Subject: Servo motor for our feed axes

We build machining centres and need an AC servo motor of 7.5 kW with an absolute encoder, to drive ball screws and gearboxes. We expect to take 3,000 a year. It should be a middle-priced product: we pay for accuracy and a tight housing, not for looks.

The motor must give 48 N m continuously at 1,500 rpm in still air at 40 °C, with no fan, 119 N m at peak, and reach 3,000 rpm. Our amplifier supplies three phases of 200 V, 54.7 A continuous and 130 A peak. At an emergency stop it closes the phases through 0.5 ohm each, which must not weaken the motor. No holding brake is needed. The axis also creeps, so the torque must be smooth. Balance: G2.5 with half a key.

The machine side is fixed: a 180 mm square flange, spigot 114.3 mm (0 to -0.025) and 3.2 mm high, and four M12 bolts on a 200 mm circle, put in from the motor's side. The shaft is 42 h6 and stands 113 mm out, with a 12 x 8 x 90 key and an M16 end thread. It carries 1,764 N radially, 63 mm ahead of the mounting face, and 588 N axially either way, for 20,000 hours.

Length over the shaft is 500 mm at most. Nothing may stand outside the flange's square except on top, up to 170 mm above the axis. Mass is 45 kg at most; we lift it by hoist.

Coolant floods the area, so we need IP67 everywhere but at the shaft, and room for an oil seal there for some gearboxes. Our cables need an MS3102A32-17P and an MS3102A20-29P receptacle, both facing up.

The encoder must give 131,072 counts a turn over RS-485 from 5 V and keep count of turns on our cabinet's battery. Our fitters must be able to change it with the motor on the machine.

The designer's answer:

**Torque inside a 180 mm square**

7,500 W at 1,500 rpm is 48 N m, and the peak is two and a half times that. With no fan, the rotor should make as little heat as possible, because its heat leaves through the bearings and toward the encoder. An induction rotor carries copper loss of its own, so I choose permanent magnets.

I take a stator of 165 mm outside and 102 mm bore, 165 mm long. At a radius of 50.5 mm, 48 N m asks for a shear of 48 / (2π × 0.0505² × 0.165) = 18 kPa, and the peak for 45 kPa. That is reasonable for 6 mm NdFeB magnets. They lie on an 88 mm core under a 0.3 mm glass band, which leaves 0.7 mm of air.

Eight poles face twelve teeth, with one coil on each tooth. Four coils in series make a phase. With eight turns a coil I estimate 0.99 N m/A hot, so 48 N m takes 48.5 A. Seven turns would give at most 0.87 × 130 = 113 N m, short of the peak. Nine would raise the no-load voltage at 3,000 rpm from 180 V to 202 V, above the supply. Eight it is.

**Getting thick wire onto shoed teeth**

The wire is flat copper, 5.6 by 2 mm, wound on edge: 54.7 / 11.2 = 4.9 A/mm² over the enamel. It can't be needle-wound through a narrow slot mouth. Open slots would admit ready-wound coils, but the field ripple then heats the magnets. Twelve loose teeth would take the coils too, but the bore would be the sum of twelve fits round a 0.7 mm gap.

So I split the core into a star and a ring. The star's teeth hang together by 0.8 mm bridges at the bore, so one die cuts the whole bore. Coils slide on from outside, and the yoke ring is shrunk over the dovetails at 150 °C. The price is leakage: a bridge saturated at 2 T passes 2 × 0.0008 × 0.165 = 0.26 mWb, against about 4 mWb in a tooth.

PPS insulators line the teeth, and a separate inner flange keeps each coil off the shoe. Links of the same flat wire join the tails, and epoxy covers coils and joints. At 990,000 sheets of each kind a year, progressive dies are the obvious process.

For smooth creeping, the rotor is four rings, each turned 3.75° further. Twelve teeth and eight poles cog every 15°, so the four rings cancel the main ripple. At 3,000 rpm a 64 g magnet pulls outward with 0.064 × 314² × 0.047 = 300 N. A ring of eight stresses the band to about 30 MPa even if no glue holds.

**A frame that leaves the bolts free**

A square housing would cover the M12 bolts, whose axes lie 70.7 mm out in both directions. I make the frame a cross, 178 mm over arms that are 110 mm wide. The barrel between the arms has a radius of 86.5 mm, so a bolt's axis clears it by 13.5 mm and an 18 mm socket head fits. Fifteen fins a side run along the motor, so the frame is a 6063 extrusion, sawn and bored.

The stator is 0.25 mm larger than the bore. Aluminium outgrows steel by 165 × 11.5e-6 × 90 = 0.17 mm at 110 °C, so 0.08 mm of grip remains to carry heat and torque. A usual light press fit would be gone by then.

**Bearings and brackets**

The 6309 in front and the 6306 behind stand 236 mm apart, and the radial load hangs 88.5 mm ahead of the front one. The reactions are 2,430 N in front and 660 N behind. With 588 N axial and 150 N from the rear spring, the front equivalent load is about 2.9 kN, and (53 / 2.9)³ million turns is some 68,000 h at 1,500 rpm. The shaft's circlip groove, 42.5 mm across, sees 1,764 × 75 N mm, or 18 MPa; a notch factor of 5 makes it 90, against some 200 for C45 in bending fatigue.

The front bearing locates the shaft, held by a circlip on its inner ring and a plate behind its outer ring. The rear one floats, because frame and shaft grow differently. The front bracket is sand-cast iron, which grows like the 100 mm bearing in it, so the seat doesn't loosen when warm. The rear bracket is die-cast A380 with a steel sleeve for the same reason. A separate front cover closes the throat through which the inner ring is pressed on, and holds the empty 62 mm seat for an oil seal. Its joint has no gasket, and its four screw holes open toward the bearing, so gearbox oil could get round the seal there. Flange sealant must therefore go on the joint, and thread sealant on the screws; neither is in the model yet.

**Keeping the encoder true and cool**

One count at the disc's 17 mm track is 2π × 17 / 131,072 = 0.0008 mm. A disc on the motor's own shaft would follow every hundredth of bearing play, and changing it would mean aligning glass on the machine. The encoder therefore has its own housing, short shaft and two preloaded bearings, and a bellows coupling joins it to the motor. Its two rear set screws are reached through notches in the rear bracket.

A 3 mm phenolic ring separates encoder and bracket. The cap stands on a 2 mm gasket and insulating collars, so it can cool the inside. I estimate the bracket at 105 °C and the encoder at 95 °C, and choose an emitter for 125 °C; the boards' other parts must be chosen and tested for that heat, and the JST GH plug and socket, listed to 85 °C, must be replaced.

**Leads and water**

Three phase leads leave the resin and rise through a 48 mm window into a die-cast pedestal under the power receptacle. The earth lead goes to its own screw in the frame, so the rear bracket comes off without disturbing any power lead. The encoder's receptacle sits on the cap, with a plug inside.

O-rings of 2 mm cord in 1.5 mm of room seal both brackets. Flat gaskets seal the pedestal, the cap and both receptacles, and hard stops hold each to a fifth of squeeze. The pedestal's and receptacles' screws, whose threads pass inside, have O-rings under their heads.

**Assembly and service**

The wound stator goes into the frame at 150 °C and is potted there. The rotor, with both bearings and the front bracket, enters from the front. The rear bracket and then the encoder follow. To change an encoder, the fitter takes off the cap, undoes the shield wire's screw, pulls the plug, loosens two set screws and removes three M3 screws, then stores the new pole angle.

**Check against the request**

- Continuous 48 N m: 48.5 A by estimate. Copper loss is about 3 × 48.5² × 0.031 ohm = 220 W; iron and magnet losses add to it, so the temperature rise in still air at 40 °C must be worked out before release, then tested.
- Peak 119 N m: about 123 N m at 130 A after saturation, a thin margin, which a field calculation must first confirm; to be tested.
- 3,000 rpm: 180 V at no load with hot magnets, but some 200 V with cold ones, so a cold motor misses the speed on 200 V alone. Before release, the buyer must confirm that the amplifier can weaken the field near top speed; the speed and the added heat in the winding are to be tested.
- Emergency stop: roughly 220 A at the crest from 3,000 rpm; to be tested on hot magnets. A dead short without the resistors could weaken them, and the amplifier must prevent it.
- Smoothness: to be tested.
- Balance: G2.5 allows 13.3 kg × 0.008 mm = 106 g mm, while the core's play alone can give 6.4 kg × 0.03 mm = 190. Set screws in the two brass plates correct each rotor as it needs; to be tested on each, with half a key.
- Flange, shaft and receptacles: met, as specified.
- Shaft load for 20,000 h: met for fatigue. Grease life in the rear bearing, at about 110 °C, is to be calculated from the grease maker's data, then tested.
- Length: met, 447 mm. Height: met, 152 mm with the dust cap on. Square: met, 180 mm.
- Mass: met, 40 kg. Lifting: met, two M8 eyebolts rated at 80 kg each.
- IP67: to be tested. Class A receptacles aren't sealed by their standard, so their maker must confirm IP67, or their backs must be potted. Room for an oil seal: met, 45 x 62 x 7; the front cover's joint and screws rely on sealant, so their tightness against gearbox oil is to be tested.
- Encoder: the circuit for RS-485, 5 V and the battery has still to be designed; 131,072 counts and the turn count to be tested; exchange on the machine met.
- Price: not costed; due before release.

Two fits stay in doubt. At its loosest, the frame's fit only just touches at 110 °C, and the resin then carries the torque; its bond must be proved for the 125 N m of an emergency stop. At its tightest, I estimate about 140 MPa of mean hoop stress in the cold frame, which is high for 6063-T6. The earth screw's hole can triple that locally, past yield; the grip that this leaves must be computed before release. The encoder's preload also rests on the friction of one small inner ring, whose hold at 2 µm of interference must be checked against the spring's 17 N.

design.py (build123d, millimetres) builds the pieces and their assembly, and ends with product, the parts list, where each made piece names the folder of its shop programs. Its other words: bodies: what moves as one, the first standing still; joins: how the copies of a body hold; joints: a tree, each at 0 in the pose drawn; flexible: thin and springy; cables: drawn only; order: each copy with the way it comes from, and how far; show: about six seconds of the product at work; stands: false if it is held, hung or bolted down; mounted: what a wall, door or bench holds; part_of: the larger machine; in_place: wound, tied or threaded where it sits; carries: the load of its use; yearly: how many are made in a year; spec: the ratings, loads, sizes and flows of such a product; drives: what moves each axis; tools: tool points with their payload; tolerances: datums, sizes and fits that matter, by piece. Part 1 of 3:

FILE: design.py
import functools
import math

from build123d import *


# Round pieces are built about z, which points rearward, with y up. Names in _X are places behind the mounting face.
PITCH = {2: 0.4, 2.5: 0.45, 3: 0.5, 4: 0.7, 5: 0.8, 6: 1, 8: 1.25, 10: 1.5, 16: 2}
TAP_DRILL = {2: 1.6, 2.5: 2.05, 3: 2.5, 4: 3.3, 5: 4.2, 6: 5, 8: 6.8, 10: 8.5, 16: 14}
CLEAR = {2: 2.2, 2.5: 2.7, 3: 3.4, 4: 4.5, 5: 5.5, 10: 11, 12: 13.5}
DRILL_POINT = 140
LEAD_IN = 0.5
SPIGOT_PLAY, PILOT_PLAY = 0.01, 0.04  # the brackets in the frame, a transition fit H7/js7; the encoder's registers
BEARING_PRESS, SMALL_PRESS, BEARING_PLAY = 0.012, 0.006, 0.02  # k6 on the shaft, k5 on the encoder's, H7 in the housing
SAND_STOCK, DIE_STOCK = 3, 0.5
GASKET_T, GASKET_GAP = 1, 0.8  # squeezed by a fifth; the pedestal and both receptacles then seat on bare metal
CORD, GROOVE_W, GROOVE_DEEP, GROOVE_AT = 2, 2.8, 1.5, 2.5  # O-rings on both spigots

# Front bracket: the 180 mm servo flange, spigot 114.3 h6, four M12 on a 200 mm circle
FLANGE_W, FLANGE_T, FLANGE_CORNERS, FLANGE_BLEND, FLANGE_PARTING = 180, 18, 230, 14, 7.5
PILOT_D, PILOT_H = 114.29, 3.2
MOUNT_PCD = 200
RELIEF_IN, RELIEF_OUT, RELIEF_DEEP = 60, 76, 1.5  # radii of the cast ring in the mounting face
DISH_D, DISH_X, THROAT_D, THROAT_X = 102, 6, 68, 12  # the throat passes the circlip and the sleeve that presses the inner ring on
JACKS = [(-63, 83), (63, -83)]  # M6 jacking holes; a 14 mm socket clears the frame
FRONT_HUB_D, FRONT_WEB_X, FRONT_RIM_R, FRONT_SHOULDER_D = 130, 12, 76, 89
SPIGOT_L = 8
RETAINER_D, RETAINER_T, RETAINER_PCD, RETAINER_NIP, RETAINER_THREAD = 132, 4, 116, 0.2, 10  # the nip outlasts the bearing's width tolerance of 0.12

# Front cover, in the bracket's dish
COVER_D, COVER_X, COVER_NOSE_X, COVER_BORE = 100, -1, 9, 46
SEAL_D = 62  # empty seat of the optional 45 x 62 x 7 oil seal
COVER_PCD, COVER_SINK_D, COVER_SINK_X = 82, 7.6, 3.5
POCKET_W, POCKET_ARC, POCKET_ANGLE, POCKET_FLOOR = 12, 32, 18, 3

# Frame
FRAME_L, FRAME_W, ARM_W, BARREL_R = 264, 178, 110, 86.5
FIN_T, FIN_LEVELS = 2.2, (6.7, 13.5, 21.2, 28.9, 36.7, 45, 53.5)
FLUTE_R, FLUTE_PITCH, WALL_FLUTES, BARREL_FLUTES, BARREL_FLUTE_ANGLE = 0.6, 2.7, 7, 3, 2.8
LAND_GROOVE_AT, LAND_GROOVE_R = 33, 1
BOSS_A, BOSS_B = 46, 79
BODY_SCREWS = [(-BOSS_A, BOSS_B), (-BOSS_B, -BOSS_A), (BOSS_A, -BOSS_B), (BOSS_B, BOSS_A)]
BODY_THREAD, HEAD_SINK_D, HEAD_SINK = 26, 17.5, 11
DOWEL_AT, DOWEL_D, DOWEL_L, DOWEL_DEEP = (-BOSS_A, -BOSS_B), 5, 10, 7  # clocks each bracket
DOWEL_SOCKET, DOWEL_PLAY = 3.5, 0.1
FRONT_BORE, WINDOW_D = 164, 48
EARTH_X, LUG_ANGLE = 218, 40  # the earth point, bare on the top land under the pedestal
EYES = [(112, 46, 22), (161, -46, 95)]  # behind the mounting face, sideways, turn of the ring
EYE_OUTER, EYE_INNER, EYE_COLLAR, EYE_H, EYE_SHANK, EYE_THREAD = 32.6, 20, 16, 33.3, 15, 15.3  # JIS B 1168, M8
EYE_WASHER, EARTH_WASHER = (8.4, 16, 1.6), (5.4, 11.8, 1.6)  # bore, outside, thickness
LABEL_X, LABEL_L, LABEL_W, LABEL_T = 108, 37, 30, 0.2
REAR_X = FLANGE_T + FRAME_L
TOP = FRAME_W / 2

# Stator: a star of 12 shoed teeth, dovetailed into a yoke ring; four coils of 8 turns in series in each phase, in star
SHEET_T = 0.5
STACK_X, STACK_L, STATOR_D, STATOR_BORE = 65, 165, 165, 102
STATOR_SHRINK = 0.25  # the frame outgrows the stack by 0.17 at 110 C; what is left still carries the heat and over 1,000 N m
TEETH, TOOTH_W, SLOT_FLOOR = 12, 15, 74
SHOE_ROOT, BRIDGE_T, BRIDGE_ARC = 54, 0.8, 4  # the bridged shoes close the slots: the magnets lose 18 W at the rated point, 25 W at 3,000 rpm
DOVETAIL_NECK, DOVETAIL_W, DOVETAIL_H, STAR_PRESS = 7, 8.5, 2, 0.02
DOVETAIL_PLAY = 0.15  # at flanks and tip: only the seats bear, and the yoke at 150 C passes the star with 0.1 all round
INDEX_W, INDEX_DEEP = 7, 1  # a groove along the yoke's underside clocks it in the gripper
EARTH_POCKET_L = 8  # these sheets are stacked half a turn round: their notches make a pocket for the earth screw's tip that no resin reaches
LINER_T, LINER_FROM, LINER_OVER, LINER_PLAY, COIL_PLAY = 1, SHOE_ROOT, 3, 1, 0.2
LINER_GATE, LINER_RAMP = 10, 12  # the gate's width; the slope of the insulators' noses, which lead the yoke onto the teeth
CHEEK_L, CHEEK_W, CHEEK_T, CHEEK_TIP, CHEEK_PLAY = 186, 29.2, 2.2, 1, 0.1  # the bobbin's inner flange; its tips are cut square for the gate
WIRE_W, WIRE_T, WIRE_PITCH, TURNS, COIL_FROM, TAIL_L = 5.6, 2, 2.1, 8, 56, 23  # over the enamel
LINK_BEND, LINK_KNEE, LINK_MID_R, LINK_MID_ANGLE = 6, 18, 66, 44
RESIN_OVER, RESIN_COVER, RESIN_SET_BACK, RESIN_SCOOP = 16, 3, 0.2, 77  # before the stack, behind the links, from the bore, height under the window
LEAD_D, LEAD_SLOPE, PHASE_COILS = 5.5, 30, dict(A=11, B=10, C=12)  # U, V, W turn the shaft anticlockwise, seen from the load
TIE_W, TIE_T, TIE_SUNK, TIE_HEAD, TIE_ANGLES = 3.6, 1.2, 1.4, (6.4, 6.2, 4.6), (140, 220)
SHEETS = round(STACK_L / SHEET_T)
TOOTH_PITCH = 360 / TEETH
COIL_R = TOOTH_W / 2 + LINER_T + COIL_PLAY + WIRE_W / 2
COIL_SEAT = COIL_FROM - WIRE_T / 2
COIL_TO = COIL_FROM + (TURNS - 0.5) * WIRE_PITCH
LINK_X = STACK_X + STACK_L + TAIL_L - WIRE_W / 2
RESIN_X = STACK_X + STACK_L + TAIL_L + RESIN_COVER
LEAD_RADII = {pin: COIL_TO + WIRE_T / 2 + (0.5 - k) * LEAD_D for k, pin in enumerate("BACD")}  # side by side on the resin's rear face

# Rotor: 8 poles in four rings, each turned a quarter of the cogging period further
CORE_D, CORE_SEAT, SEAT_PRESS, CORE_BORE = 88, 55, 0.09, 55.15  # the brass plates lose 0.05 of their fit at 120 C
POLES, MAGNET_RINGS, MAGNET_T, MAGNET_ARC, MAGNET_L, SKEW = 8, 4, 6, 42, 40.8, 3.75
POLE_RIB_W, POLE_RIB_H = 2.2, 1.2  # ribs on the sheets place each magnet within 0.07 degrees
CORE_KEY_ANGLES = (0, 180)  # two opposite keys, which balance each other
RING_TURN = 360 / POLES + SKEW  # each ring of sheets goes on by a pair of keyways of its own
RING_SHEETS = [range(SHEETS * ring // MAGNET_RINGS, SHEETS * (ring + 1) // MAGNET_RINGS) for ring in range(MAGNET_RINGS)]
BAND_T = 0.3
PLATE_D, PLATE_T, PLATE_HOLES, PLATE_PCD = 98, 6, 12, 80
BALANCE_SCREW = 8  # set screws to 10 long, fitted as each rotor needs, take out 400 g mm a plate; G2.5 allows 107 in all, with half an output key

# Bearings as bore, outside, width, ball
FRONT_BEARING, FRONT_BEARING_X = (45, 100, 25, 17), 13
REAR_BEARING, REAR_BEARING_X = (30, 72, 19, 12), 252
SMALL_BEARING = (8, 16, 5)
CLIP_T, CLIP_GROOVE_D, CLIP_GROOVE_W = 1.75, 42.5, 1.85  # DIN 471 for 45 mm
WAVE_OD, WAVE_ID, WAVE_T, WAVE_H = 71.5, 62, 0.7, 3  # 6 mm high when free
SMALL_WAVE = (15.6, 12.8, 0.2, 0.9)  # 1.5 mm high when free: 17 N on the encoder's bearings, with their play taken up
RETAINER_X = FRONT_BEARING_X + FRONT_BEARING[2]
WAVE_X = REAR_BEARING_X + REAR_BEARING[2]

# Shaft: 42 h6 x 110, key DIN 6885 A 12 x 8 x 90, M16 in the end
SHAFT_D, SHAFT_OUT, SHOULDER_X, SHOULDER_D = 41.99, 113, -3, 44.96
END_THREAD = 32
KEY_W, KEY_H, KEYWAY_DEEP, KEY_L, KEY_X, CORE_KEY_L = 12, 8, 5, 90, -63, 160
KEYWAY_W = 11.96  # P9
FRONT_ABUT_D, COLLAR_D, COLLAR_L, REAR_ABUT_D, SEAT_END_X = 54, 62, 5, 38, 240
STUB_D, STUB_X, STUB_L, CENTRE_D = 7.99, 272, 7, 3
FLAT_AT, FLAT_L = 3.5, 6.5  # on both stubs, under the coupling's set screws

# Rear bracket; its z counts from the end of the frame
REAR_T, REAR_CORNER, REAR_BLEND, LUG_R, LUG_H = 6, 3, 1.5, 8.6, 10
REAR_WEB_Z, REAR_RIM_R, REAR_HUB_R, REAR_THROAT_D = 2, 77.5, 43, 22
SLEEVE_D, SLEEVE_L, SLEEVE_LIP, SLEEVE_LIP_D = 78, 24.5, 1.5, 60
SLEEVE_SHRINK = 0.16  # H7/x7: the hub outgrows the sleeve by 0.07 at 110 C, where the loosest fit still carries 90 N m
FLOOR_T, PAD_WALL, RING_IN_R, RING_R, RING_Z = 4, 2.5, 39.5, 43.3, 12
REAR_RIBS, REAR_RIB_T, REAR_RIB_Z, REAR_RIB_ANGLE = 8, 3, -4, 35
POST_ANGLES, POST_PCD, POST_D, POST_THREAD = (35, 145, 270), 72, 7, 7  # uneven, so the encoder fits one way only
SHIELD_AT, SHIELD_THREAD, SHIELD_BOSS_D, SHIELD_BOSS_H = (12, 51), 6.5, 7, 7  # the encoder cable's frame ground, bare on the pad inside the turret
KEY_NOTCH_W = 8  # in the cap's pilot ring, for the key that tightens the coupling
FLOOR_Z = WAVE_X + WAVE_H + SLEEVE_LIP - REAR_X

# Encoder cap
CAP_X, CAP_L, CAP_R, CAP_ROOT_R, CAP_BAND = 292, 42, 51, 48, 8
CAP_RIBS, CAP_RIB_W, CAP_RIB_FROM, CAP_RIB_STEP, CAP_RIB_IN, CAP_RIB_PROUD = 29, 4.6, 130, 10, 40, 1
CAP_SCREW_R, CAP_EAR_R, CAP_THREAD = 54.5, 4.8, 8
CAP_SCREW_ANGLES = (55, 145, 235, 335)  # the lower far ear is out of step, so the cap fits one way only
TURRET_W, TURRET_TOP = 42, 64
CAP_ROOM_R, CAP_ROOM_L, TURRET_ROOM_W, TURRET_ROOM_TOP = 43.5, 38.5, 36.5, 59.5
CAP_GASKET_T, CAP_GAP = 2, 1.6  # a thick gasket and four insulating collars keep the bracket's heat from the cap; its screws earth it
BUSH_D, BUSH_L, BUSH_BORE, BUSH_FLANGE_D, BUSH_PRESS = 5.5, 2.5, 4.3, 8, 0.08  # the collars
PAD_Z, PAD_R, PAD_REACH = CAP_X - CAP_GAP - REAR_X, CAP_R + 0.7, 70  # the bracket's pad under the cap, faced out to its reach

# Pedestal; its z points up from its foot, on the receptacle's axis
POWER_X, SIGNAL_X = 248, 313
PEDESTAL_H, PEDESTAL_L, PEDESTAL_W, PEDESTAL_AHEAD, PEDESTAL_TOP, PEDESTAL_CORNER = 32, 76, 62, 5, 58, 4
PEDESTAL_WALL, PEDESTAL_ROOF, COLUMN_R, COLUMN_CORE_D = 3, 4, 5.5, 7
LAND_D = 10.5  # four lands pass through the gasket, take the screws' force and earth the pedestal
PEDESTAL_PARTING = -GASKET_GAP - DIE_STOCK
PEGS, PEG_D, PEG_L, PEG_DEEP = [(-36, -9), (-36, 9)], 3, 8, 4

# Receptacles to MIL-DTL-5015, shells 32 and 20; a land under each screw passes through the gasket and earths the shell
POWER = dict(flange=57.15, t=4, holes=44.45, screw=4, thread=50.8, front=22.9, bore=44.6, barrel=47.6, land=8, back=10, pin=5.7, cup=8.5, cup_l=8, cap_wall=1.8)
SIGNAL = dict(flange=38.1, t=3, holes=29.36, screw=3, thread=31.75, front=20.2, bore=26.8, barrel=28.6, land=5, back=9, pin=1.6, cup=2.4, cup_l=4, cap_wall=1.9)
BARREL_PLAY = 1
DUST_ROOF, DUST_ROUND, DUST_GRIP, DUST_LIFT = 2, 3.5, 1, 1.5
POWER_SEAT = TOP + PEDESTAL_H + 2 * GASKET_GAP
SIGNAL_SEAT = TURRET_TOP + GASKET_GAP

# Encoder; its z counts from the housing's rear face
ENCODER_X, HOUSING_D, HOUSING_T, HOUSING_PILOT_D, HOUSING_PILOT_H, HOUSING_HUB_D, HOUSING_L, HOUSING_LIP_D = 310, 80, 5, 62, 1.5, 26, 13, 14
BARRIER_T, BARRIER_PILOT_D = 3, 66  # the insulating mount: with the bracket at 105 C, the cap runs at about 84 C and the encoder at 95 C
HOUSING_BOSS_D, HOUSING_BOSS_H = 19, 1.5
DISC_D, DISC_BORE, DISC_T, DISC_Z, DISC_SEAT_D, TRACK_R = 40, 10, 1, 3.5, 16, 17
SPINDLE_ABUT_D, BEARING_GAP = 10, 3.5
INNER_SPACER, OUTER_SPACER = (8.1, SPINDLE_ABUT_D, BEARING_GAP), (13.5, 15.8, BEARING_GAP - SMALL_WAVE[3])  # bore, outside, length
SMALL_BEARINGS_Z = (HOUSING_BOSS_H - 2 * SMALL_BEARING[2] - BEARING_GAP, HOUSING_BOSS_H - SMALL_BEARING[2])
TURN_MAGNET_D, TURN_MAGNET_T, TURN_MAGNET_SUNK, TURN_MAGNET_PLAY = 6, 2.5, 2, 0.1
COUPLING_D, COUPLING_L, BELLOWS_D, BELLOWS_FOLDS = 19, 24, 12, 5  # it takes 0.15 of offset and 0.5 of growth without backlash
GRUB, GRUB_L, GRUB_Z = 3, 5, 2.5
GRUBS = {0: FLAT_AT, 90: STUB_D / 2}  # in each hub, by angle and radius of the tip: one on the flat, one that locks it
GRUB_PLACES = (GRUB_Z, COUPLING_L - GRUB_Z)
DUST_RING_D, DUST_RING_WALL, DUST_RING_H, BOARD_PCD, BOARD_BOSS_D = 64, 2, 7, 56, 5.6
HOLDER_W, HOLDER_Z, HOLDER_TOP = 10.6, 6, 11.6
EMITTER_D, EMITTER_L, EMITTER_RIM_D, EMITTER_RIM_T = 4.7, 6, 5.4, 0.4  # TO-46 can with a lens
BOARD_T, NOTCH_W = 1.6, 11.4
DETECTOR_L, DETECTOR_W, DETECTOR_T, DETECTOR_Y, DETECTOR_CORNER = 32, 15, 1, -17.5, 3
DETECTOR_SCREWS = [(-12, -13.5), (12, -13.5)]
DETECTOR_LAND, WELL_DEEP, WELL_MARGIN, WELL_CORNER = 2.4, 1.5, 0.5, 2  # the board lies on two copper-free corners, to this far past each screw; under the rest is air
HEADER_AT, HEADER_PITCH, HEADER_HOLE = (12.5, -21), 1.27, 0.65
SOCKET_Y, SOCKET_W, SOCKET_L, SOCKET_H, SOCKET_PITCH, PLUG_OUT, PLUG_GRIP = 26, 12, 4.1, 4.25, 1.25, 2.5, 0.04
EMITTER_PADS = [(11, -12), (-11, -12)]


def polar(radius, angle):
    return radius * math.cos(math.radians(angle)), radius * math.sin(math.radians(angle))


def circle_of(count, radius, first):
    return [polar(radius, first + 360 * k / count) for k in range(count)]


def square_of(side):
    return [(a * side / 2, b * side / 2) for a, b in ((1, 1), (-1, 1), (-1, -1), (1, -1))]


def contact_ring(letters, radius, first=0):
    """MIL-STD-1651 letters the pins clockwise from the shell's key, which lies on +x, as the plug sees them."""
    return {pin: (x, -y) for pin, (x, y) in zip(letters, circle_of(len(letters), radius, first))}


MOUNT_HOLES = circle_of(4, MOUNT_PCD / 2, 45)
RETAINER_SCREWS = circle_of(4, RETAINER_PCD / 2, 45)
COVER_SCREWS = circle_of(4, COVER_PCD / 2, 45)
CAP_SCREWS = [polar(CAP_SCREW_R, angle) for angle in CAP_SCREW_ANGLES]
POST_SCREWS = [polar(POST_PCD / 2, angle) for angle in POST_ANGLES]
BOARD_SCREWS = circle_of(4, BOARD_PCD / 2, 45)
BALANCE_HOLES = circle_of(PLATE_HOLES, PLATE_PCD / 2, 0)
POWER_PINS = contact_ring("ABCD", 12, 45)  # insert 32-17
SIGNAL_PINS = contact_ring("ABCDEFGHJKLM", 9.5) | contact_ring("NPRST", 4.5)  # insert 20-29
SIGNAL_WIRES = "CDSTGHJ"  # in the order of the plug's ways


def half_section(points):
    """A half section for revolving about z, from (radius, z) or (radius, z, fillet) corners."""
    with BuildSketch() as section:
        with BuildLine():
            Polyline(*[p[:2] for p in points], close=True)
        make_face()
        for r, z, radius in (p for p in points if len(p) == 3):
            fillet(section.vertices().sort_by_distance((r, z, 0))[0], radius)
    return Plane.XZ * section.sketch


def on_face(spots, z, way=1):
    """Places on a face square to the axis; way -1 is a face that looks forward."""
    return [Location((x, y, z), (0 if way > 0 else 180, 0, 0)) for x, y in spots]


def round_at(radius, angles):
    """Places round the axis, each with its x pointing outward."""
    return [Location((*polar(radius, angle), 0), (0, 0, angle)) for angle in angles]


def drill_tip(d):
    return d / 2 / math.tan(math.radians(DRILL_POINT / 2))


def tap_drill_depth(size, depth):
    return depth + 1.6 * PITCH[size]


@functools.cache
def drilled_hole(d, depth):
    with BuildPart() as hole:
        revolve(half_section([(0, 0), (d / 2, 0), (d / 2, -depth), (0, -depth - drill_tip(d))]), Axis.Z)
    return hole.part


@functools.cache
def tapped_hole(size, depth):
    with BuildPart() as hole:
        add(drilled_hole(TAP_DRILL[size], tap_drill_depth(size, depth)))
        Cylinder(size / 2, depth, align=DOWN)
    return hole.part


@functools.cache
def reamed_hole(d, depth):
    with BuildPart() as hole:
        add(drilled_hole(d - 0.2, depth + 0.6))
        Cylinder(d / 2, depth, align=DOWN)
    return hole.part


UP = (Align.CENTER, Align.CENTER, Align.MIN)
DOWN = (Align.CENTER, Align.CENTER, Align.MAX)


def spigot_line(bore, face, way):
    """A bracket's spigot with its O-ring groove, from the joint face outward."""
    r, root = (bore - SPIGOT_PLAY) / 2, bore / 2 - GROOVE_DEEP
    steps = [(r, 0), (r, GROOVE_AT), (root, GROOVE_AT), (root, GROOVE_AT + GROOVE_W), (r, GROOVE_AT + GROOVE_W), (r, SPIGOT_L - LEAD_IN), (r - LEAD_IN, SPIGOT_L)]
    return [(radius, face + way * z) for radius, z in steps]


# ---------------------------------------------------------------- housings

FRONT_HUB_X = RETAINER_X - RETAINER_NIP
FRONT_FACE = [(PILOT_D / 2 - LEAD_IN, -PILOT_H), (PILOT_D / 2, LEAD_IN - PILOT_H), (PILOT_D / 2, 0), (FLANGE_CORNERS / 2 + 1, 0)]
FRONT_MOUTH = [(DISH_D / 2 + LEAD_IN, -PILOT_H), (DISH_D / 2, LEAD_IN - PILOT_H), (DISH_D / 2, DISH_X), (THROAT_D / 2 + LEAD_IN, DISH_X), (THROAT_D / 2, DISH_X + LEAD_IN)]
FRONT_SEAT_R = (FRONT_BEARING[1] + BEARING_PLAY) / 2
FRONT_SEAT = [(FRONT_SEAT_R + 1, FRONT_HUB_X), (FRONT_SEAT_R, FRONT_HUB_X - 1), (FRONT_SEAT_R, FRONT_BEARING_X), (FRONT_SHOULDER_D / 2, FRONT_BEARING_X),
              (FRONT_SHOULDER_D / 2, THROAT_X), (THROAT_D / 2, THROAT_X)]


def front_bracket_casting():
    s, hub = SAND_STOCK, FRONT_HUB_D / 2
    with BuildPart() as casting:
        with BuildSketch(Plane.XY.offset(FLANGE_PARTING)) as flange:
            Rectangle(FLANGE_W, FLANGE_W)
            Circle(FLANGE_CORNERS / 2, mode=Mode.INTERSECT)
            fillet(flange.vertices(), FLANGE_BLEND)
        extrude(amount=FLANGE_T + s - FLANGE_PARTING, taper=1)
        mirror(about=Plane.XY.offset(FLANGE_PARTING))
        split(bisect_by=Plane.XY.offset(-s))
        Cylinder(RELIEF_OUT + 3, 4 * FLANGE_T, mode=Mode.SUBTRACT)
        # pilot, relief ring, frame spigot and bearing hub
        revolve(half_section([
            (THROAT_D / 2 - s, FLANGE_PARTING), (THROAT_D / 2 - s + 0.5, DISH_X - s), (DISH_D / 2 - s - 0.5, DISH_X - s, 3), (DISH_D / 2 - s, -PILOT_H - s),
            (RELIEF_IN - 0.5, -PILOT_H - s), (RELIEF_IN, RELIEF_DEEP, 3),
            (RELIEF_OUT, RELIEF_DEEP, 3), (RELIEF_OUT + 0.5, -s), (FLANGE_W / 2 - 1, -s), (FLANGE_W / 2 - 1, FLANGE_T + s),
            (FRONT_BORE / 2 + s, FLANGE_T + s, 3), (FRONT_BORE / 2 + s - 0.5, FLANGE_T + SPIGOT_L + s), (FRONT_RIM_R + 0.7, FLANGE_T + SPIGOT_L + s),
            (FRONT_RIM_R, FRONT_WEB_X, 3), (hub + 1, FRONT_WEB_X, 3), (hub, FRONT_HUB_X + s), (FRONT_SEAT_R - s + 0.5, FRONT_HUB_X + s),
            (FRONT_SEAT_R - s - 0.5, FRONT_BEARING_X + s, 3), (THROAT_D / 2 - s + 1, FRONT_BEARING_X + s)]), Axis.Z)
    return casting.part


def make_front_bracket():
    far, waste = FRONT_FACE[-1][0], FRONT_RIM_R - 4
    with BuildPart() as bracket:
        add(front_bracket_casting())
        revolve(half_section([*FRONT_MOUTH[::-1], *FRONT_FACE, (far, FLANGE_T), *spigot_line(FRONT_BORE, FLANGE_T, 1), (waste, FLANGE_T + SPIGOT_L),
                              (waste, FRONT_HUB_X), *FRONT_SEAT]), Axis.Z, mode=Mode.INTERSECT)
        with Locations(*COVER_SCREWS):
            Hole(4 / 2)
        with Locations(*MOUNT_HOLES):
            Hole(CLEAR[12] / 2)
        with Locations(*JACKS):
            Hole(6 / 2)
        with Locations(*on_face(BODY_SCREWS, 0, -1)):
            CounterBoreHole(CLEAR[10] / 2, HEAD_SINK_D / 2, HEAD_SINK)
        with Locations(*on_face(RETAINER_SCREWS, FRONT_HUB_X)):
            add(tapped_hole(5, RETAINER_THREAD), mode=Mode.SUBTRACT)
        with Locations(*on_face([DOWEL_AT], FLANGE_T)):
            add(drilled_hole(DOWEL_D + DOWEL_PLAY, DOWEL_SOCKET), mode=Mode.SUBTRACT)
    return bracket.part


COVER_PARTING, COVER_NOSE_R = DISH_X + 0.8, (THROAT_D - PILOT_PLAY) / 2
COVER_BACK = [(COVER_NOSE_R - LEAD_IN, COVER_NOSE_X), (COVER_NOSE_R, COVER_NOSE_X - LEAD_IN), (COVER_NOSE_R, DISH_X), (COVER_D / 2 + 1, DISH_X)]
COVER_SEAT = [(SEAL_D / 2 + LEAD_IN, COVER_X), (SEAL_D / 2, COVER_X + LEAD_IN), (SEAL_D / 2, DISH_X), (COVER_BORE / 2, DISH_X)]


def front_cover_casting():
    s = DIE_STOCK
    with BuildSketch() as pocket:
        Circle((COVER_PCD + POCKET_W) / 2)
        Circle((COVER_PCD - POCKET_W) / 2, mode=Mode.SUBTRACT)
        Polygon((0, 0), polar(COVER_D, POCKET_ANGLE - POCKET_ARC / 2), polar(COVER_D, POCKET_ANGLE + POCKET_ARC / 2), align=None, mode=Mode.INTERSECT)
        fillet(pocket.vertices(), 2)
    with BuildPart() as casting:
        revolve(half_section([
            (COVER_D / 2, COVER_PARTING), (COVER_D / 2 - 0.3, COVER_X, 0.8), (SEAL_D / 2 - 0.3, COVER_X), (SEAL_D / 2 - 0.8, DISH_X - s, 1), (COVER_BORE / 2 - s, DISH_X - s),
            (COVER_BORE / 2 - s - 0.2, COVER_PARTING), (COVER_BORE / 2 - s, COVER_NOSE_X + s), (COVER_NOSE_R + s, COVER_NOSE_X + s), (COVER_NOSE_R + s + 0.2, COVER_PARTING, 1)]), Axis.Z)
        with BuildSketch(Plane.XY.offset(COVER_X)):  # two pockets between each pair of screws
            with Locations(*round_at(0, [quarter - back for quarter in range(0, 360, 90) for back in (0, 2 * POCKET_ANGLE)])):
                add(pocket.sketch)
        extrude(amount=POCKET_FLOOR - COVER_X, taper=5, mode=Mode.SUBTRACT)
        fillet(casting.edges().filter_by(lambda edge: abs(edge.center().Z - POCKET_FLOOR) < 0.01), 0.8)
        with Locations(*on_face(COVER_SCREWS, COVER_SINK_X)):
            Cone(COVER_SINK_D / 2 + 0.4, COVER_SINK_D / 2, COVER_SINK_X - COVER_X, align=DOWN, mode=Mode.SUBTRACT)
            Cone(CLEAR[4] / 2 + 0.2, CLEAR[4] / 2, COVER_PARTING - COVER_SINK_X, align=UP, mode=Mode.SUBTRACT)
    return casting.part


def make_front_cover():
    far = COVER_BACK[-1][0]
    with BuildPart() as cover:
        add(front_cover_casting())
        revolve(half_section([*COVER_BACK, (far, COVER_X), *COVER_SEAT, (COVER_BORE / 2, COVER_NOSE_X)]), Axis.Z, mode=Mode.INTERSECT)
    return cover.part


def frame_section():
    """The outside of the extruded profile."""
    with BuildSketch() as section:
        Circle(BARREL_R)
        RectangleRounded(ARM_W, FRAME_W, FIN_T / 2)
        with GridLocations(0, FIN_LEVELS[-1] + FIN_LEVELS[-3], 1, 2):  # screw bosses behind the three outer fins
            Rectangle(2 * BARREL_R, FIN_LEVELS[-1] - FIN_LEVELS[-3])
        with Locations((0, 0), *[(0, side * level) for level in FIN_LEVELS for side in (1, -1)]):
            SlotOverall(FRAME_W, FIN_T)
        with Locations(*[(side * ARM_W / 2, TOP - (k + 1) * FLUTE_PITCH) for k in range(WALL_FLUTES) for side in (1, -1)],
                       *[polar(BARREL_R, corner + (k - 1) * BARREL_FLUTE_ANGLE) for k in range(BARREL_FLUTES) for corner in (45, 135)]):
            Circle(FLUTE_R, mode=Mode.SUBTRACT)
        with Locations((LAND_GROOVE_AT, TOP), (-LAND_GROOVE_AT, TOP)):
            Circle(LAND_GROOVE_R, mode=Mode.SUBTRACT)
    return section.sketch


# the stator stops on the step in the bore; both mouths have a lead-in for the O-rings
FRAME_BORE = [(STATOR_D / 2 + 0.7, FRAME_L), (STATOR_D / 2, FRAME_L - 1.5), (STATOR_D / 2, STACK_X - FLANGE_T), (FRONT_BORE / 2, STACK_X - FLANGE_T),
              (FRONT_BORE / 2, 1.5), (FRONT_BORE / 2 + 0.7, 0)]
PEDESTAL_SCREWS = [(POWER_X + a, b) for a, b in square_of(POWER["holes"])]
PEDESTAL_PEGS = [(POWER_X + a, b) for a, b in PEGS]
ROOF_DEEP = 12  # passes the frame's top wall


def on_frame_top(spots):
    return [Location((y, TOP, x - FLANGE_T), (-90, 0, 0)) for x, y, *_ in spots]


def make_frame():
    with BuildPart() as frame:
        extrude(frame_section(), amount=FRAME_L)
        revolve(half_section([(0, FRAME_L), *FRAME_BORE, (0, 0)]), Axis.Z, mode=Mode.SUBTRACT)
        with Locations(*on_face(BODY_SCREWS, 0, -1), *on_face(BODY_SCREWS, FRAME_L)):
            add(tapped_hole(10, BODY_THREAD), mode=Mode.SUBTRACT)
        with Locations(*on_face([DOWEL_AT], 0, -1), *on_face([DOWEL_AT], FRAME_L)):
            add(reamed_hole(DOWEL_D, DOWEL_DEEP), mode=Mode.SUBTRACT)
        with Locations(*on_frame_top(EYES)):
            add(tapped_hole(8, EYE_THREAD), mode=Mode.SUBTRACT)
        with Locations(*on_frame_top(PEDESTAL_PEGS)):
            add(reamed_hole(PEG_D, PEG_DEEP), mode=Mode.SUBTRACT)
        with Locations(*on_frame_top(PEDESTAL_SCREWS)):
            Hole(POWER["screw"] / 2, ROOF_DEEP)
        with Locations(*on_frame_top([(EARTH_X, 0)])):
            Hole(6 / 2, ROOF_DEEP)
        with Locations(*on_frame_top([(POWER_X, 0)])):
            Hole(WINDOW_D / 2, ROOF_DEEP)
    return frame.part


def keyhole(radius, width, top, ear=0):
    """The outline of the encoder cap: a circle, the receptacle's turret and the screw ears."""
    with BuildSketch() as outline:
        Circle(radius)
        Rectangle(width, top, align=(Align.CENTER, Align.MIN))
        if ear:
            with Locations(*round_at(CAP_SCREW_R - ear, CAP_SCREW_ANGLES)):
                SlotCenterToCenter(2 * ear, 2 * ear)
        corners = [v for v in outline.vertices() if abs(v.Y) > 1 and (abs(math.hypot(v.X, v.Y) - radius) < 0.01 or abs(v.Y - top) < 0.01)]
        fillet(corners, 1.5)
    return outline.sketch


REAR_HUB_Z = FLOOR_Z - SLEEVE_L
POST_Z = ENCODER_X - HOUSING_T - BARRIER_T - REAR_X
REAR_SEAT = [(SLEEVE_D / 2 + LEAD_IN, REAR_HUB_Z), (SLEEVE_D / 2, REAR_HUB_Z + LEAD_IN), (SLEEVE_D / 2, FLOOR_Z), (REAR_THROAT_D / 2 - 1, FLOOR_Z)]


def rear_bracket_casting():
    s, recess = DIE_STOCK, FLOOR_Z + FLOOR_T
    with BuildPart() as casting:
        with BuildSketch(Plane.XY.offset(-s)) as plate:
            Rectangle(FRAME_W, ARM_W)
            Rectangle(ARM_W, FRAME_W)
            Circle(BARREL_R)
            fillet(plate.vertices(), REAR_CORNER)
        extrude(amount=REAR_T + s, taper=2)
        fillet(casting.edges().group_by(Axis.Z)[-1], REAR_BLEND)
        Cylinder(REAR_RIM_R + 2, 2 * REAR_WEB_Z, mode=Mode.SUBTRACT)
        with BuildSketch(Plane.XY.offset(REAR_T - REAR_BLEND)):
            with Locations(*BODY_SCREWS):
                Circle(LUG_R)
        extrude(amount=LUG_H + s - REAR_T + REAR_BLEND, taper=3)
        extrude(Plane.XY.offset(REAR_T) * keyhole(PAD_R, TURRET_W + 1.4, TURRET_TOP + 0.7, CAP_EAR_R + 0.7), amount=PAD_Z + s - REAR_T, taper=3)
        extrude(Plane.XY.offset(REAR_WEB_Z) * keyhole(CAP_R - PAD_WALL, TURRET_W - 2 * PAD_WALL, TURRET_TOP - PAD_WALL), amount=REAR_T - REAR_WEB_Z, taper=5, mode=Mode.SUBTRACT)
        Cylinder(RING_IN_R + 1.5, 4 * RING_Z, mode=Mode.SUBTRACT)
        revolve(half_section([  # frame spigot
            (REAR_RIM_R - 4, REAR_WEB_Z), (REAR_RIM_R - 0.6, REAR_WEB_Z, 1.5), (REAR_RIM_R, -SPIGOT_L - s), (STATOR_D / 2 + s - 0.1, -SPIGOT_L - s),
            (STATOR_D / 2 + s + 0.2, -s), (STATOR_D / 2 + s + 0.2, REAR_T - 1), (REAR_RIM_R - 4, REAR_T - 1)]), Axis.Z)
        revolve(half_section([  # bearing hub with its floor, and the cap's pilot ring
            (REAR_THROAT_D / 2, FLOOR_Z - s), (SLEEVE_D / 2 - s - 0.7, FLOOR_Z - s, 1), (SLEEVE_D / 2 - s + 0.2, REAR_HUB_Z - s), (REAR_HUB_R, REAR_HUB_Z - s),
            (REAR_HUB_R + 0.75, REAR_T, 1), (REAR_HUB_R + 3, REAR_T), (RING_R + s + 0.3, REAR_T + 1), (RING_R + s, RING_Z + s), (RING_IN_R, RING_Z + s),
            (RING_IN_R - 0.5, recess, 1), (REAR_THROAT_D / 2 + 0.4, recess)]), Axis.Z)
        with BuildSketch(Plane.XY.offset(recess)):  # the encoder's mount
            with Locations(*round_at(POST_PCD / 2 + 0.5, POST_ANGLES)):
                SlotCenterToCenter(1, POST_D + 1.4)
        extrude(amount=POST_Z + s - recess, taper=1.5)
        with BuildSketch(Plane((0, 0, REAR_T), (1, 0, 0), (0, 0, -1))):
            with PolarLocations((REAR_HUB_R + REAR_RIM_R) / 2, REAR_RIBS, REAR_RIB_ANGLE):
                Rectangle(REAR_RIM_R - REAR_HUB_R + 2, REAR_RIB_T + 0.5)
        extrude(amount=REAR_T - REAR_RIB_Z, taper=3)
        with Locations(*on_face(CAP_SCREWS, REAR_WEB_Z, -1)):
            Cone(4.3, 3.8, REAR_WEB_Z - REAR_RIB_Z + 1, align=UP)
        with Locations(*on_face([SHIELD_AT], REAR_T, -1)):
            Cone(SHIELD_BOSS_D / 2 + 0.4, SHIELD_BOSS_D / 2, SHIELD_BOSS_H, align=UP)
        with Locations(*on_face(CAP_SCREWS, PAD_Z + s)):  # cored leads for the drills
            Cone(1.25, 1.55, CAP_THREAD - 1, align=DOWN, mode=Mode.SUBTRACT)
        with Locations(*on_face(BODY_SCREWS, -s)):
            Cone(4.4, 5, LUG_H + 2 * s, align=UP, mode=Mode.SUBTRACT)
    return casting.part


def make_rear_bracket():
    with BuildPart() as bracket:
        add(rear_bracket_casting())
        revolve(half_section([(FRAME_W, 0), *spigot_line(STATOR_D, 0, -1), (REAR_RIM_R - 3, -SPIGOT_L), (REAR_RIM_R - 3, REAR_HUB_Z), *REAR_SEAT,
                              (REAR_SEAT[-1][0], REAR_HUB_Z - 2), (FRAME_W, REAR_HUB_Z - 2)]), Axis.Z, mode=Mode.SUBTRACT)
        revolve(half_section([(FRAME_W, LUG_H), (PAD_REACH, LUG_H), (PAD_REACH, PAD_Z), (RING_R, PAD_Z), (RING_R, RING_Z), (RING_R - 1, RING_Z + 1), (RING_R - 1, POST_Z),
                              (BARRIER_PILOT_D / 2, POST_Z), (BARRIER_PILOT_D / 2, POST_Z - HOUSING_PILOT_H - 0.5), (0, POST_Z - HOUSING_PILOT_H - 0.5),
                              (0, POST_Z + 2), (FRAME_W, POST_Z + 2)]), Axis.Z, mode=Mode.SUBTRACT)
        with Locations(*BODY_SCREWS):
            Hole(CLEAR[10] / 2)
        with Locations(*on_face(CAP_SCREWS, PAD_Z)):
            add(tapped_hole(4, CAP_THREAD), mode=Mode.SUBTRACT)
        with Locations(*on_face([SHIELD_AT], PAD_Z)):
            add(tapped_hole(3, SHIELD_THREAD), mode=Mode.SUBTRACT)
        with Locations(*on_face(POST_SCREWS, POST_Z)):
            add(tapped_hole(3, POST_THREAD), mode=Mode.SUBTRACT)
        with BuildSketch(Plane.XY.offset(PAD_Z)):
            with Locations(*round_at(RING_IN_R, GRUBS)):
                SlotCenterToCenter(2 * (RING_R - RING_IN_R), KEY_NOTCH_W)
        extrude(amount=RING_Z, mode=Mode.SUBTRACT)
        with Locations(*on_face([DOWEL_AT], 0, -1)):
            add(drilled_hole(DOWEL_D + DOWEL_PLAY, DOWEL_SOCKET), mode=Mode.SUBTRACT)
    return bracket.part


SLEEVE_R, SLEEVE_BORE_R = (SLEEVE_D + SLEEVE_SHRINK) / 2, (REAR_BEARING[1] + BEARING_PLAY) / 2  # the sleeve's bore is sized last, in the bracket: the bearing must slide
SLEEVE_OUTSIDE = [(SLEEVE_R - 0.3, 0), (SLEEVE_R, 0.3), (SLEEVE_R, SLEEVE_L - 1), (SLEEVE_R - LEAD_IN, SLEEVE_L)]
SLEEVE_INSIDE = [(SLEEVE_BORE_R + LEAD_IN, 0), (SLEEVE_BORE_R, LEAD_IN), (SLEEVE_BORE_R, SLEEVE_L - SLEEVE_LIP), (SLEEVE_LIP_D / 2, SLEEVE_L - SLEEVE_LIP), (SLEEVE_LIP_D / 2, SLEEVE_L)]


def make_bearing_sleeve():
    with BuildPart() as sleeve:
        revolve(half_section(SLEEVE_OUTSIDE + SLEEVE_INSIDE[::-1]), Axis.Z)
    return sleeve.part


def make_bearing_retainer():
    with BuildPart() as retainer:
        with BuildSketch():
            Circle(RETAINER_D / 2)
            Circle(FRONT_SHOULDER_D / 2, mode=Mode.SUBTRACT)
            with Locations(*RETAINER_SCREWS):
                Circle(CLEAR[5] / 2, mode=Mode.SUBTRACT)
        extrude(amount=RETAINER_T)
    return retainer.part


def encoder_cap_room():
    with BuildPart() as room:
        extrude(Plane.XY.offset(-DIE_STOCK) * keyhole(CAP_ROOM_R, TURRET_ROOM_W, TURRET_ROOM_TOP), amount=CAP_ROOM_L + DIE_STOCK, taper=1.6)
        fillet(room.edges().group_by(Axis.Z)[-1], 0.4)
    return room.part


def encoder_cap_rib():
    with BuildPart() as rib:
        with BuildSketch(Plane.XY.offset(CAP_BAND - 1)):
            with Locations(((CAP_R + CAP_RIB_IN) / 2, 0)):
                SlotOverall(CAP_R - CAP_RIB_IN - 0.6, CAP_RIB_W)
        extrude(amount=CAP_L - CAP_BAND + 1, taper=1)
        fillet(rib.edges().group_by(Axis.Z)[-1], 0.9)
    return rib.part


def encoder_cap_casting():
    parting, rib = Plane.XY.offset(-DIE_STOCK), encoder_cap_rib()
    with BuildPart() as casting:
        with BuildSketch(parting):
            Circle(CAP_ROOT_R)
        extrude(amount=CAP_L - CAP_RIB_PROUD + DIE_STOCK, taper=1)
        fillet(casting.edges().group_by(Axis.Z)[-1], 2)
        with BuildSketch(parting):  # the receptacle's turret
            with Locations((0, SIGNAL_SEAT + 1.1)):
                RectangleRounded(TURRET_W, SIGNAL_SEAT - CAP_RIB_IN + 6, 2.5, align=(Align.CENTER, Align.MAX))
        extrude(amount=CAP_L + DIE_STOCK, taper=1)
        fillet(casting.edges().group_by(Axis.Z)[-1], 0.9)
        extrude(parting * keyhole(CAP_R, TURRET_W - 2, TURRET_TOP, CAP_EAR_R), amount=CAP_BAND + DIE_STOCK, taper=1.7)
        with PolarLocations(0, CAP_RIBS, CAP_RIB_FROM, CAP_RIBS * CAP_RIB_STEP):
            add(rib)
        add(encoder_cap_room(), mode=Mode.SUBTRACT)
    return casting.part


TURRET_DEEP = 8.3  # passes the turret's roof


def gasket_bed(size, land):
    """What is milled away under a gasket, round the four lands."""
    with BuildSketch() as bed:
        Circle(size["flange"])
        with Locations(*square_of(size["holes"])):
            Circle(land / 2, mode=Mode.SUBTRACT)
    return bed.sketch


def make_encoder_cap():
    seat = Plane((0, SIGNAL_SEAT, SIGNAL_X - CAP_X), (1, 0, 0), (0, 1, 0))
    with BuildPart() as cap:
        add(encoder_cap_casting())
        split(bisect_by=Plane.XY)
        split(bisect_by=seat, keep=Keep.BOTTOM)
        extrude(seat * gasket_bed(SIGNAL, SIGNAL["land"]), amount=-GASKET_GAP, mode=Mode.SUBTRACT)
        with Locations(*CAP_SCREWS):
            Hole(CLEAR[4] / 2)
        with Locations(*on_face(CAP_SCREWS, 0, -1)):
            add(drilled_hole(BUSH_D, BUSH_L + LEAD_IN), mode=Mode.SUBTRACT)
        with Locations(seat):
            Hole((SIGNAL["barrel"] + BARREL_PLAY) / 2, TURRET_DEEP)
            with Locations(*square_of(SIGNAL["holes"])):
                add(tapped_hole(SIGNAL["screw"], TURRET_DEEP), mode=Mode.SUBTRACT)
    return cap.part


def pedestal_hull(inset, top):
    """The pedestal's sloping hull, set in by a wall, from the parting up to a height."""
    with BuildPart() as hull:
        for z in (PEDESTAL_PARTING, top):
            rise = z / PEDESTAL_H
            with BuildSketch(Plane.XY.offset(z)):
                with Locations((PEDESTAL_AHEAD * (rise - 1), 0)):
                    RectangleRounded(PEDESTAL_L + (PEDESTAL_TOP - PEDESTAL_L) * rise - 2 * inset, PEDESTAL_W + (PEDESTAL_TOP - PEDESTAL_W) * rise - 2 * inset,
                                     PEDESTAL_CORNER - inset / 2)
        loft(ruled=True)
    return hull.part


def pedestal_room():
    ceiling, half, neck = PEDESTAL_H - PEDESTAL_ROOF, POWER["holes"] / 2, (POWER["barrel"] + BARREL_PLAY) / 2
    with BuildPart() as room:
        add(pedestal_hull(PEDESTAL_WALL, ceiling))
        with BuildSketch(Plane((0, 0, ceiling), (1, 0, 0), (0, 0, -1))):  # screw columns and dowel bosses, tied to the walls
            with Locations((-half, half + 5), (-half, -half - 5)):
                SlotCenterToCenter(10, 2 * COLUMN_R + 2, rotation=90)
            with Locations((half + 5, half + 5), (half + 5, -half - 5)):
                RectangleRounded(2 * COLUMN_R + 12, 2 * COLUMN_R + 12, COLUMN_R + 1)
            with Locations(*[(x - 4, y) for x, y in PEGS]):
                SlotCenterToCenter(8, PEG_D + 6)
        extrude(amount=ceiling + 1, taper=2, mode=Mode.SUBTRACT)
        with Locations((0, 0, ceiling)):
            Cone(neck + 0.3, neck - 0.05, PEDESTAL_ROOF + GASKET_GAP + DIE_STOCK, align=UP)
        with Locations(*on_face(square_of(POWER["holes"]), PEDESTAL_PARTING)):
            Cone(COLUMN_CORE_D / 2, COLUMN_CORE_D / 2 - 0.9, ceiling + GASKET_GAP, align=UP)
    return room.part


def pedestal_casting():
    with BuildPart() as casting:
        add(pedestal_hull(0, PEDESTAL_H + GASKET_GAP + DIE_STOCK))
        add(pedestal_room(), mode=Mode.SUBTRACT)
    return casting.part


def make_pedestal():
    with BuildPart() as pedestal:
        add(pedestal_casting())
        split(bisect_by=Plane.XY.offset(-GASKET_GAP))
        extrude(gasket_bed(POWER, LAND_D), amount=-GASKET_GAP, mode=Mode.SUBTRACT)
        split(bisect_by=Plane.XY.offset(PEDESTAL_H + GASKET_GAP), keep=Keep.BOTTOM)
        extrude(Plane.XY.offset(PEDESTAL_H) * gasket_bed(POWER, POWER["land"]), amount=GASKET_GAP, mode=Mode.SUBTRACT)
        with Locations(*square_of(POWER["holes"])):
            Hole(CLEAR[POWER["screw"]] / 2)
        with Locations(*on_face(PEGS, 0, -1)):
            add(drilled_hole(PEG_D + DOWEL_PLAY, PEG_DEEP), mode=Mode.SUBTRACT)
    return pedestal.part


def make_pedestal_gasket():
    with BuildPart() as gasket:
        with BuildSketch():
            with Locations((-PEDESTAL_AHEAD, 0)):
                RectangleRounded(PEDESTAL_L, PEDESTAL_W, PEDESTAL_CORNER)
            Circle(WINDOW_D / 2 - 1.5, mode=Mode.SUBTRACT)  # its lip keeps the leads off the window's edge
            with Locations((EARTH_X - POWER_X, 0)):  # the earth lug lies on bare metal
                SlotArc(Edge.make_line((0, 0), (LUG_REACH, 0)), LUG_W + 2, mode=Mode.SUBTRACT)
                SlotArc(Edge.make_line((0, 0), polar(LUG_REACH, LUG_ANGLE)), LUG_TUBE + 1.5, mode=Mode.SUBTRACT)
            with Locations(*square_of(POWER["holes"])):
                Circle(LAND_D / 2 + 0.25, mode=Mode.SUBTRACT)
            with Locations(*PEGS):
                Circle(CLEAR[PEG_D] / 2, mode=Mode.SUBTRACT)
        extrude(amount=GASKET_T)
    return gasket.part


def make_cap_gasket():
    with BuildPart() as gasket:
        extrude(keyhole(CAP_R, TURRET_W + 1, TURRET_TOP), amount=CAP_GASKET_T)
        extrude(keyhole(CAP_ROOM_R, TURRET_ROOM_W, TURRET_ROOM_TOP), amount=CAP_GASKET_T, mode=Mode.SUBTRACT)
        with Locations(*CAP_SCREWS):
            Hole(BUSH_FLANGE_D / 2 + 0.25)
    return gasket.part


def make_receptacle_gasket(size):
    with BuildPart() as gasket:
        with BuildSketch():
            RectangleRounded(size["flange"], size["flange"], size["screw"])
            Circle((size["barrel"] + BARREL_PLAY) / 2, mode=Mode.SUBTRACT)
            with Locations(*square_of(size["holes"])):
                Circle(size["land"] / 2 + 0.25, mode=Mode.SUBTRACT)
        extrude(amount=GASKET_T)
    return gasket.part


def make_power_gasket():
    return make_receptacle_gasket(POWER)


def make_signal_gasket():
    return make_receptacle_gasket(SIGNAL)

def make_dust_cap(size):
    """Its origin is the roof's underside, which stops on the shell; the soft skirt stretches over the thread."""
    grip, skirt = (size["thread"] - DUST_GRIP) / 2, size["front"] - DUST_LIFT
    outer = size["thread"] / 2 + size["cap_wall"]
    with BuildPart() as cap:
        revolve(half_section([(0, 0), (grip, 0, 0.8), (grip + 0.2, 2 - skirt), (grip + 0.9, -skirt), (outer + 0.15, -skirt), (outer - 0.1, DUST_ROOF, DUST_ROUND), (0, DUST_ROOF)]), Axis.Z)
        with Locations((0, 0, DUST_ROOF)):
            Cone(2, 1, 0.9, align=UP)  # pip
    return cap.part


def make_power_dust_cap():
    return make_dust_cap(POWER)


def make_signal_dust_cap():
    return make_dust_cap(SIGNAL)


def make_rating_label():
    with BuildPart() as label:
        with BuildSketch():
            RectangleRounded(LABEL_L, LABEL_W, 1.5)
        extrude(amount=LABEL_T)
    return label.part


# ---------------------------------------------------------------- stator

def on_tooth(k, outward, sideways):
    return tuple(Vector(outward, sideways).rotate(Axis.Z, k * TOOTH_PITCH))[:2]


def slot_outline(flank):
    """The slot that follows the first tooth, from the corners of that tooth's flank."""
    return [*flank, *(on_tooth(1, u, -t) for u, t in flank[::-1])]


def dovetail(seat, play=0):
    neck, high, spread = DOVETAIL_NECK / 2 + play, DOVETAIL_H + play, (DOVETAIL_W - DOVETAIL_NECK) / 2 / DOVETAIL_H
    return [(seat, neck), (seat + high, neck + spread * high)]


SHOE = [polar(STATOR_BORE / 2 + BRIDGE_T, (TOOTH_PITCH - BRIDGE_ARC) / 2), (SHOE_ROOT, TOOTH_W / 2)]
SLOT_HEEL = (SLOT_FLOOR, COIL_R + WIRE_W / 2)


def all_teeth(flank):
    return [on_tooth(k, u, t) for k in range(TEETH) for u, t in slot_outline(flank[::-1])]


def make_tooth_lamination():
    """The teeth hang together by the bridges between their shoes; the coils slide on from outside."""
    seat = SLOT_FLOOR + STAR_PRESS / 2
    with BuildPart() as sheet:
        with BuildSketch():
            Polygon(*all_teeth([*SHOE, (seat, TOOTH_W / 2), *dovetail(seat)]), align=None)
            Circle(STATOR_BORE / 2, mode=Mode.SUBTRACT)
        extrude(amount=SHEET_T)
    return sheet.part


def make_stator_lamination():
    """The yoke ring."""
    with BuildPart() as sheet:
        with BuildSketch():
            Circle((STATOR_D + STATOR_SHRINK) / 2)
            Polygon(*all_teeth([SLOT_HEEL, *dovetail(SLOT_FLOOR, DOVETAIL_PLAY)]), align=None, mode=Mode.SUBTRACT)
            with Locations((0, -STATOR_D / 2)):
                RectangleRounded(INDEX_W, 2 * INDEX_DEEP, 0.4, mode=Mode.SUBTRACT)
        extrude(amount=SHEET_T)
    return sheet.part


def make_tooth_insulator():
    """One of two equal halves: x runs along the tooth, z outward from the motor's axis."""
    with BuildPart() as liner:
        with BuildSketch():
            SlotCenterToCenter(STACK_L, 2 * COIL_R + WIRE_W)
            Trapezoid(STACK_L + 2 * LINER_OVER + 1, 2 * COIL_R, 88, align=(Align.CENTER, Align.MIN), mode=Mode.INTERSECT)
        extrude(amount=-LINER_T)
        with BuildSketch():
            SlotCenterToCenter(STACK_L, TOOTH_W + 2 * LINER_T)
        extrude(amount=LINER_FROM - SLOT_FLOOR)
        with BuildSketch():  # the steps at each end stop on the stack
            Rectangle(STACK_L + LINER_PLAY, TOOTH_W)
            SlotCenterToCenter(STACK_L, TOOTH_W - 1.2)
        extrude(amount=LINER_FROM - SLOT_FLOOR, mode=Mode.SUBTRACT)
        with BuildSketch(Plane.YZ):  # draft
            Polygon((0, 0), (0, LINER_FROM - SLOT_FLOOR), (20, LINER_FROM - SLOT_FLOOR + 0.2), (20, -0.2), align=None)
        extrude(amount=STACK_L, both=True, mode=Mode.INTERSECT)
        for end in (1, -1):
            ramp = Plane((end * (STACK_L / 2 + LINER_OVER + 1), 0, 0), z_dir=(end * math.tan(math.radians(LINER_RAMP)), 0.01, 1))
            split(bisect_by=ramp, keep=Keep.BOTTOM)
    return liner.part


def coil_flange_blank():
    """Its edges are mitred, so that the twelve flanges close into a ring."""
    with BuildPart() as blank:
        with BuildSketch():
            SlotOverall(CHEEK_L + 2 * CHEEK_TIP, CHEEK_W)
        extrude(amount=-CHEEK_T, taper=TOOTH_PITCH / 2)
    return blank.part


def make_coil_flange():
    """The bobbin's inner flange: it lies on the tooth's shoe, takes the ends of both insulator halves and stops the coil."""
    blank = coil_flange_blank()
    with BuildPart() as flange:
        add(blank)
        Box(CHEEK_L, 2 * CHEEK_W, 4 * CHEEK_T, mode=Mode.INTERSECT)
        with BuildSketch():
            SlotCenterToCenter(STACK_L, TOOTH_W + 2 * LINER_T + CHEEK_PLAY)
        extrude(amount=-CHEEK_T, mode=Mode.SUBTRACT)
        chamfer(flange.faces().sort_by(Axis.Z)[-1].inner_wires()[0].edges(), 0.3)
        with BuildSketch(Plane.YZ):  # seat on the shoe's slopes
            Polygon(*[(side * t, u - COIL_SEAT) for side in (1, -1) for u, t in SHOE[::side]], align=None)
        extrude(amount=STACK_L / 2 + LINER_OVER, both=True, mode=Mode.SUBTRACT)
    return flange.part


def coil_end_turn():
    with BuildPart() as turn:
        with BuildLine():
            Helix(WIRE_PITCH, WIRE_PITCH / 2, COIL_R)
        with BuildSketch(Plane.XZ):
            with Locations((COIL_R, 0)):
                Rectangle(WIRE_W, WIRE_T)
        sweep(is_frenet=True)
    return turn.part


def make_coil():
    """Enamelled flat wire wound on edge; both tails point rearward, along x."""
    legs, turn = 2 * TURNS, coil_end_turn()
    with BuildPart() as coil:
        for leg in range(legs):
            side, z = (-1) ** leg, leg * WIRE_PITCH / 2
            tail = TAIL_L if leg in (0, legs - 1) else 0
            with Locations((tail / 2, side * COIL_R, z)):
                Box(STACK_L + tail, WIRE_W, WIRE_T)
            if leg < legs - 1:
                with Locations(Location((-side * STACK_L / 2, 0, z), (0, 0, side * 90))):
                    add(turn)
    return coil.part


# A link laps the outer tail of one coil and the inner tail of the third coil on; the star link laps three inner tails.
LAP_FROM, STAR_AT = COIL_R - WIRE_W / 2, COIL_FROM - WIRE_T
COIL_LINK = [(COIL_TO - WIRE_T, LAP_FROM), (COIL_TO - WIRE_T, LINK_KNEE), polar(LINK_MID_R, LINK_MID_ANGLE), (LINK_KNEE, COIL_FROM + WIRE_T), (LAP_FROM, COIL_FROM + WIRE_T)]
STAR_LINK = [on_tooth(k, STAR_AT, t) for k, t in ((0, -LAP_FROM - WIRE_W), (0, -2), (1, -LINK_KNEE), (1, -2), (2, -LINK_KNEE), (2, -LAP_FROM))]


def make_link(corners):
    with BuildPart() as link:
        with BuildLine() as path:
            FilletPolyline(*corners, radius=LINK_BEND)
        with BuildSketch(Plane(corners[0], (0, 0, 1), Vector(corners[1]) - Vector(corners[0]))):
            Rectangle(WIRE_W, WIRE_T)
        sweep(path=path.wire())
    return link.part


def make_coil_link():
    return make_link(COIL_LINK)


def make_star_link():
    return make_link(STAR_LINK)


def lead_joint(pin):
    """Where a phase lead is soldered across its coil's outer tail; z points the way that the lead leaves the resin."""
    slope, turn = math.radians(LEAD_SLOPE), (PHASE_COILS[pin] - 1) * TOOTH_PITCH
    start, way = Vector(COIL_TO + (WIRE_T + LEAD_D) / 2, COIL_R + WIRE_W / 2, LINK_X - 1), Vector(0, -math.cos(slope), math.sin(slope))
    return Plane(start.rotate(Axis.Z, turn), z_dir=way.rotate(Axis.Z, turn))


TIE_PLACES = [Location((0, 0, RESIN_X)) * place for place in round_at(sum(LEAD_RADII.values()) / len(LEAD_RADII), TIE_ANGLES)]


def make_lead_tie():
    """Drawn shut round the four leads, from the resin's face; its lower run is cast in."""
    wide, high = len(LEAD_RADII) * LEAD_D + 0.2, LEAD_D + 0.3 + TIE_SUNK
    with BuildPart() as tie:
        with BuildSketch(Plane.XZ):
            with Locations((0, high / 2 - TIE_SUNK)):
                RectangleRounded(wide + 2 * TIE_T, high + 2 * TIE_T, 2 * TIE_T)
                RectangleRounded(wide, high, TIE_T, mode=Mode.SUBTRACT)
        extrude(amount=TIE_W / 2, both=True)
        with Locations((0, 0, high - TIE_SUNK)):
            Box(*TIE_HEAD, align=UP)
    return tie.part


def make_potting():
    """Epoxy cast inside the frame round coils, links, soldered joints and the leads' ends, from the stack's front face."""
    link, star_link, tie, flange = make_coil_link(), make_star_link(), make_lead_tie(), coil_flange_blank()
    with BuildPart() as wound:
        seat = Plane((COIL_SEAT, 0, STACK_L / 2), (0, 0, 1), (1, 0, 0))
        with Locations(seat):
            add(flange)
        with BuildSketch(seat):
            SlotCenterToCenter(STACK_L, 2 * COIL_R + WIRE_W)
        extrude(amount=SLOT_FLOOR - COIL_SEAT)
        with Locations((SLOT_FLOOR - LINER_T / 2, 0, STACK_L / 2)):  # the gate marks on the insulators' flanges
            Box(LINER_T, 2 * (COIL_R + COIL_PLAY) + WIRE_W, LINER_GATE + 1)
        with Locations((COIL_FROM, -COIL_R, STACK_L), (COIL_TO, COIL_R, STACK_L)):
            Box(WIRE_T, WIRE_W, TAIL_L, align=UP)
    with BuildPart() as resin:
        bore = STATOR_BORE / 2 + RESIN_SET_BACK
        for rim, start, end in ((FRONT_BORE / 2, -RESIN_OVER, 0), (STATOR_D / 2, STACK_L, RESIN_X - STACK_X)):
            revolve(half_section([(bore, start), (rim, start), (rim, end), (bore, end)]), Axis.Z)
        with BuildSketch():
            with PolarLocations(0, TEETH):
                Polygon(*slot_outline([*SHOE, (SLOT_FLOOR, TOOTH_W / 2), SLOT_HEEL]), align=None)
        extrude(amount=STACK_L)
        with PolarLocations(0, TEETH):
            add(wound.part, mode=Mode.SUBTRACT)
        with BuildSketch(Plane((0, RESIN_SCOOP, POWER_X - STACK_X), (1, 0, 0), (0, 1, 0))):  # left by the plug that shuts the lead window
            Circle(WINDOW_D / 2)
        extrude(amount=ROOF_DEEP, mode=Mode.SUBTRACT)
        with Locations((0, 0, LINK_X - STACK_X)):
            add(star_link, mode=Mode.SUBTRACT)
            with PolarLocations(0, TEETH - 3, 0, (TEETH - 3) * TOOTH_PITCH):
                add(link, mode=Mode.SUBTRACT)
        with Locations((0, 0, -STACK_X)):
            with Locations(*TIE_PLACES):
                add(tie, mode=Mode.SUBTRACT)
            with Locations(*map(lead_joint, PHASE_COILS)):
                Cylinder(LEAD_D / 2 + 0.1, 4 * LEAD_D, align=UP, mode=Mode.SUBTRACT)
    return resin.part


# ---------------------------------------------------------------- rotor

COLLAR_X = STACK_X - PLATE_T
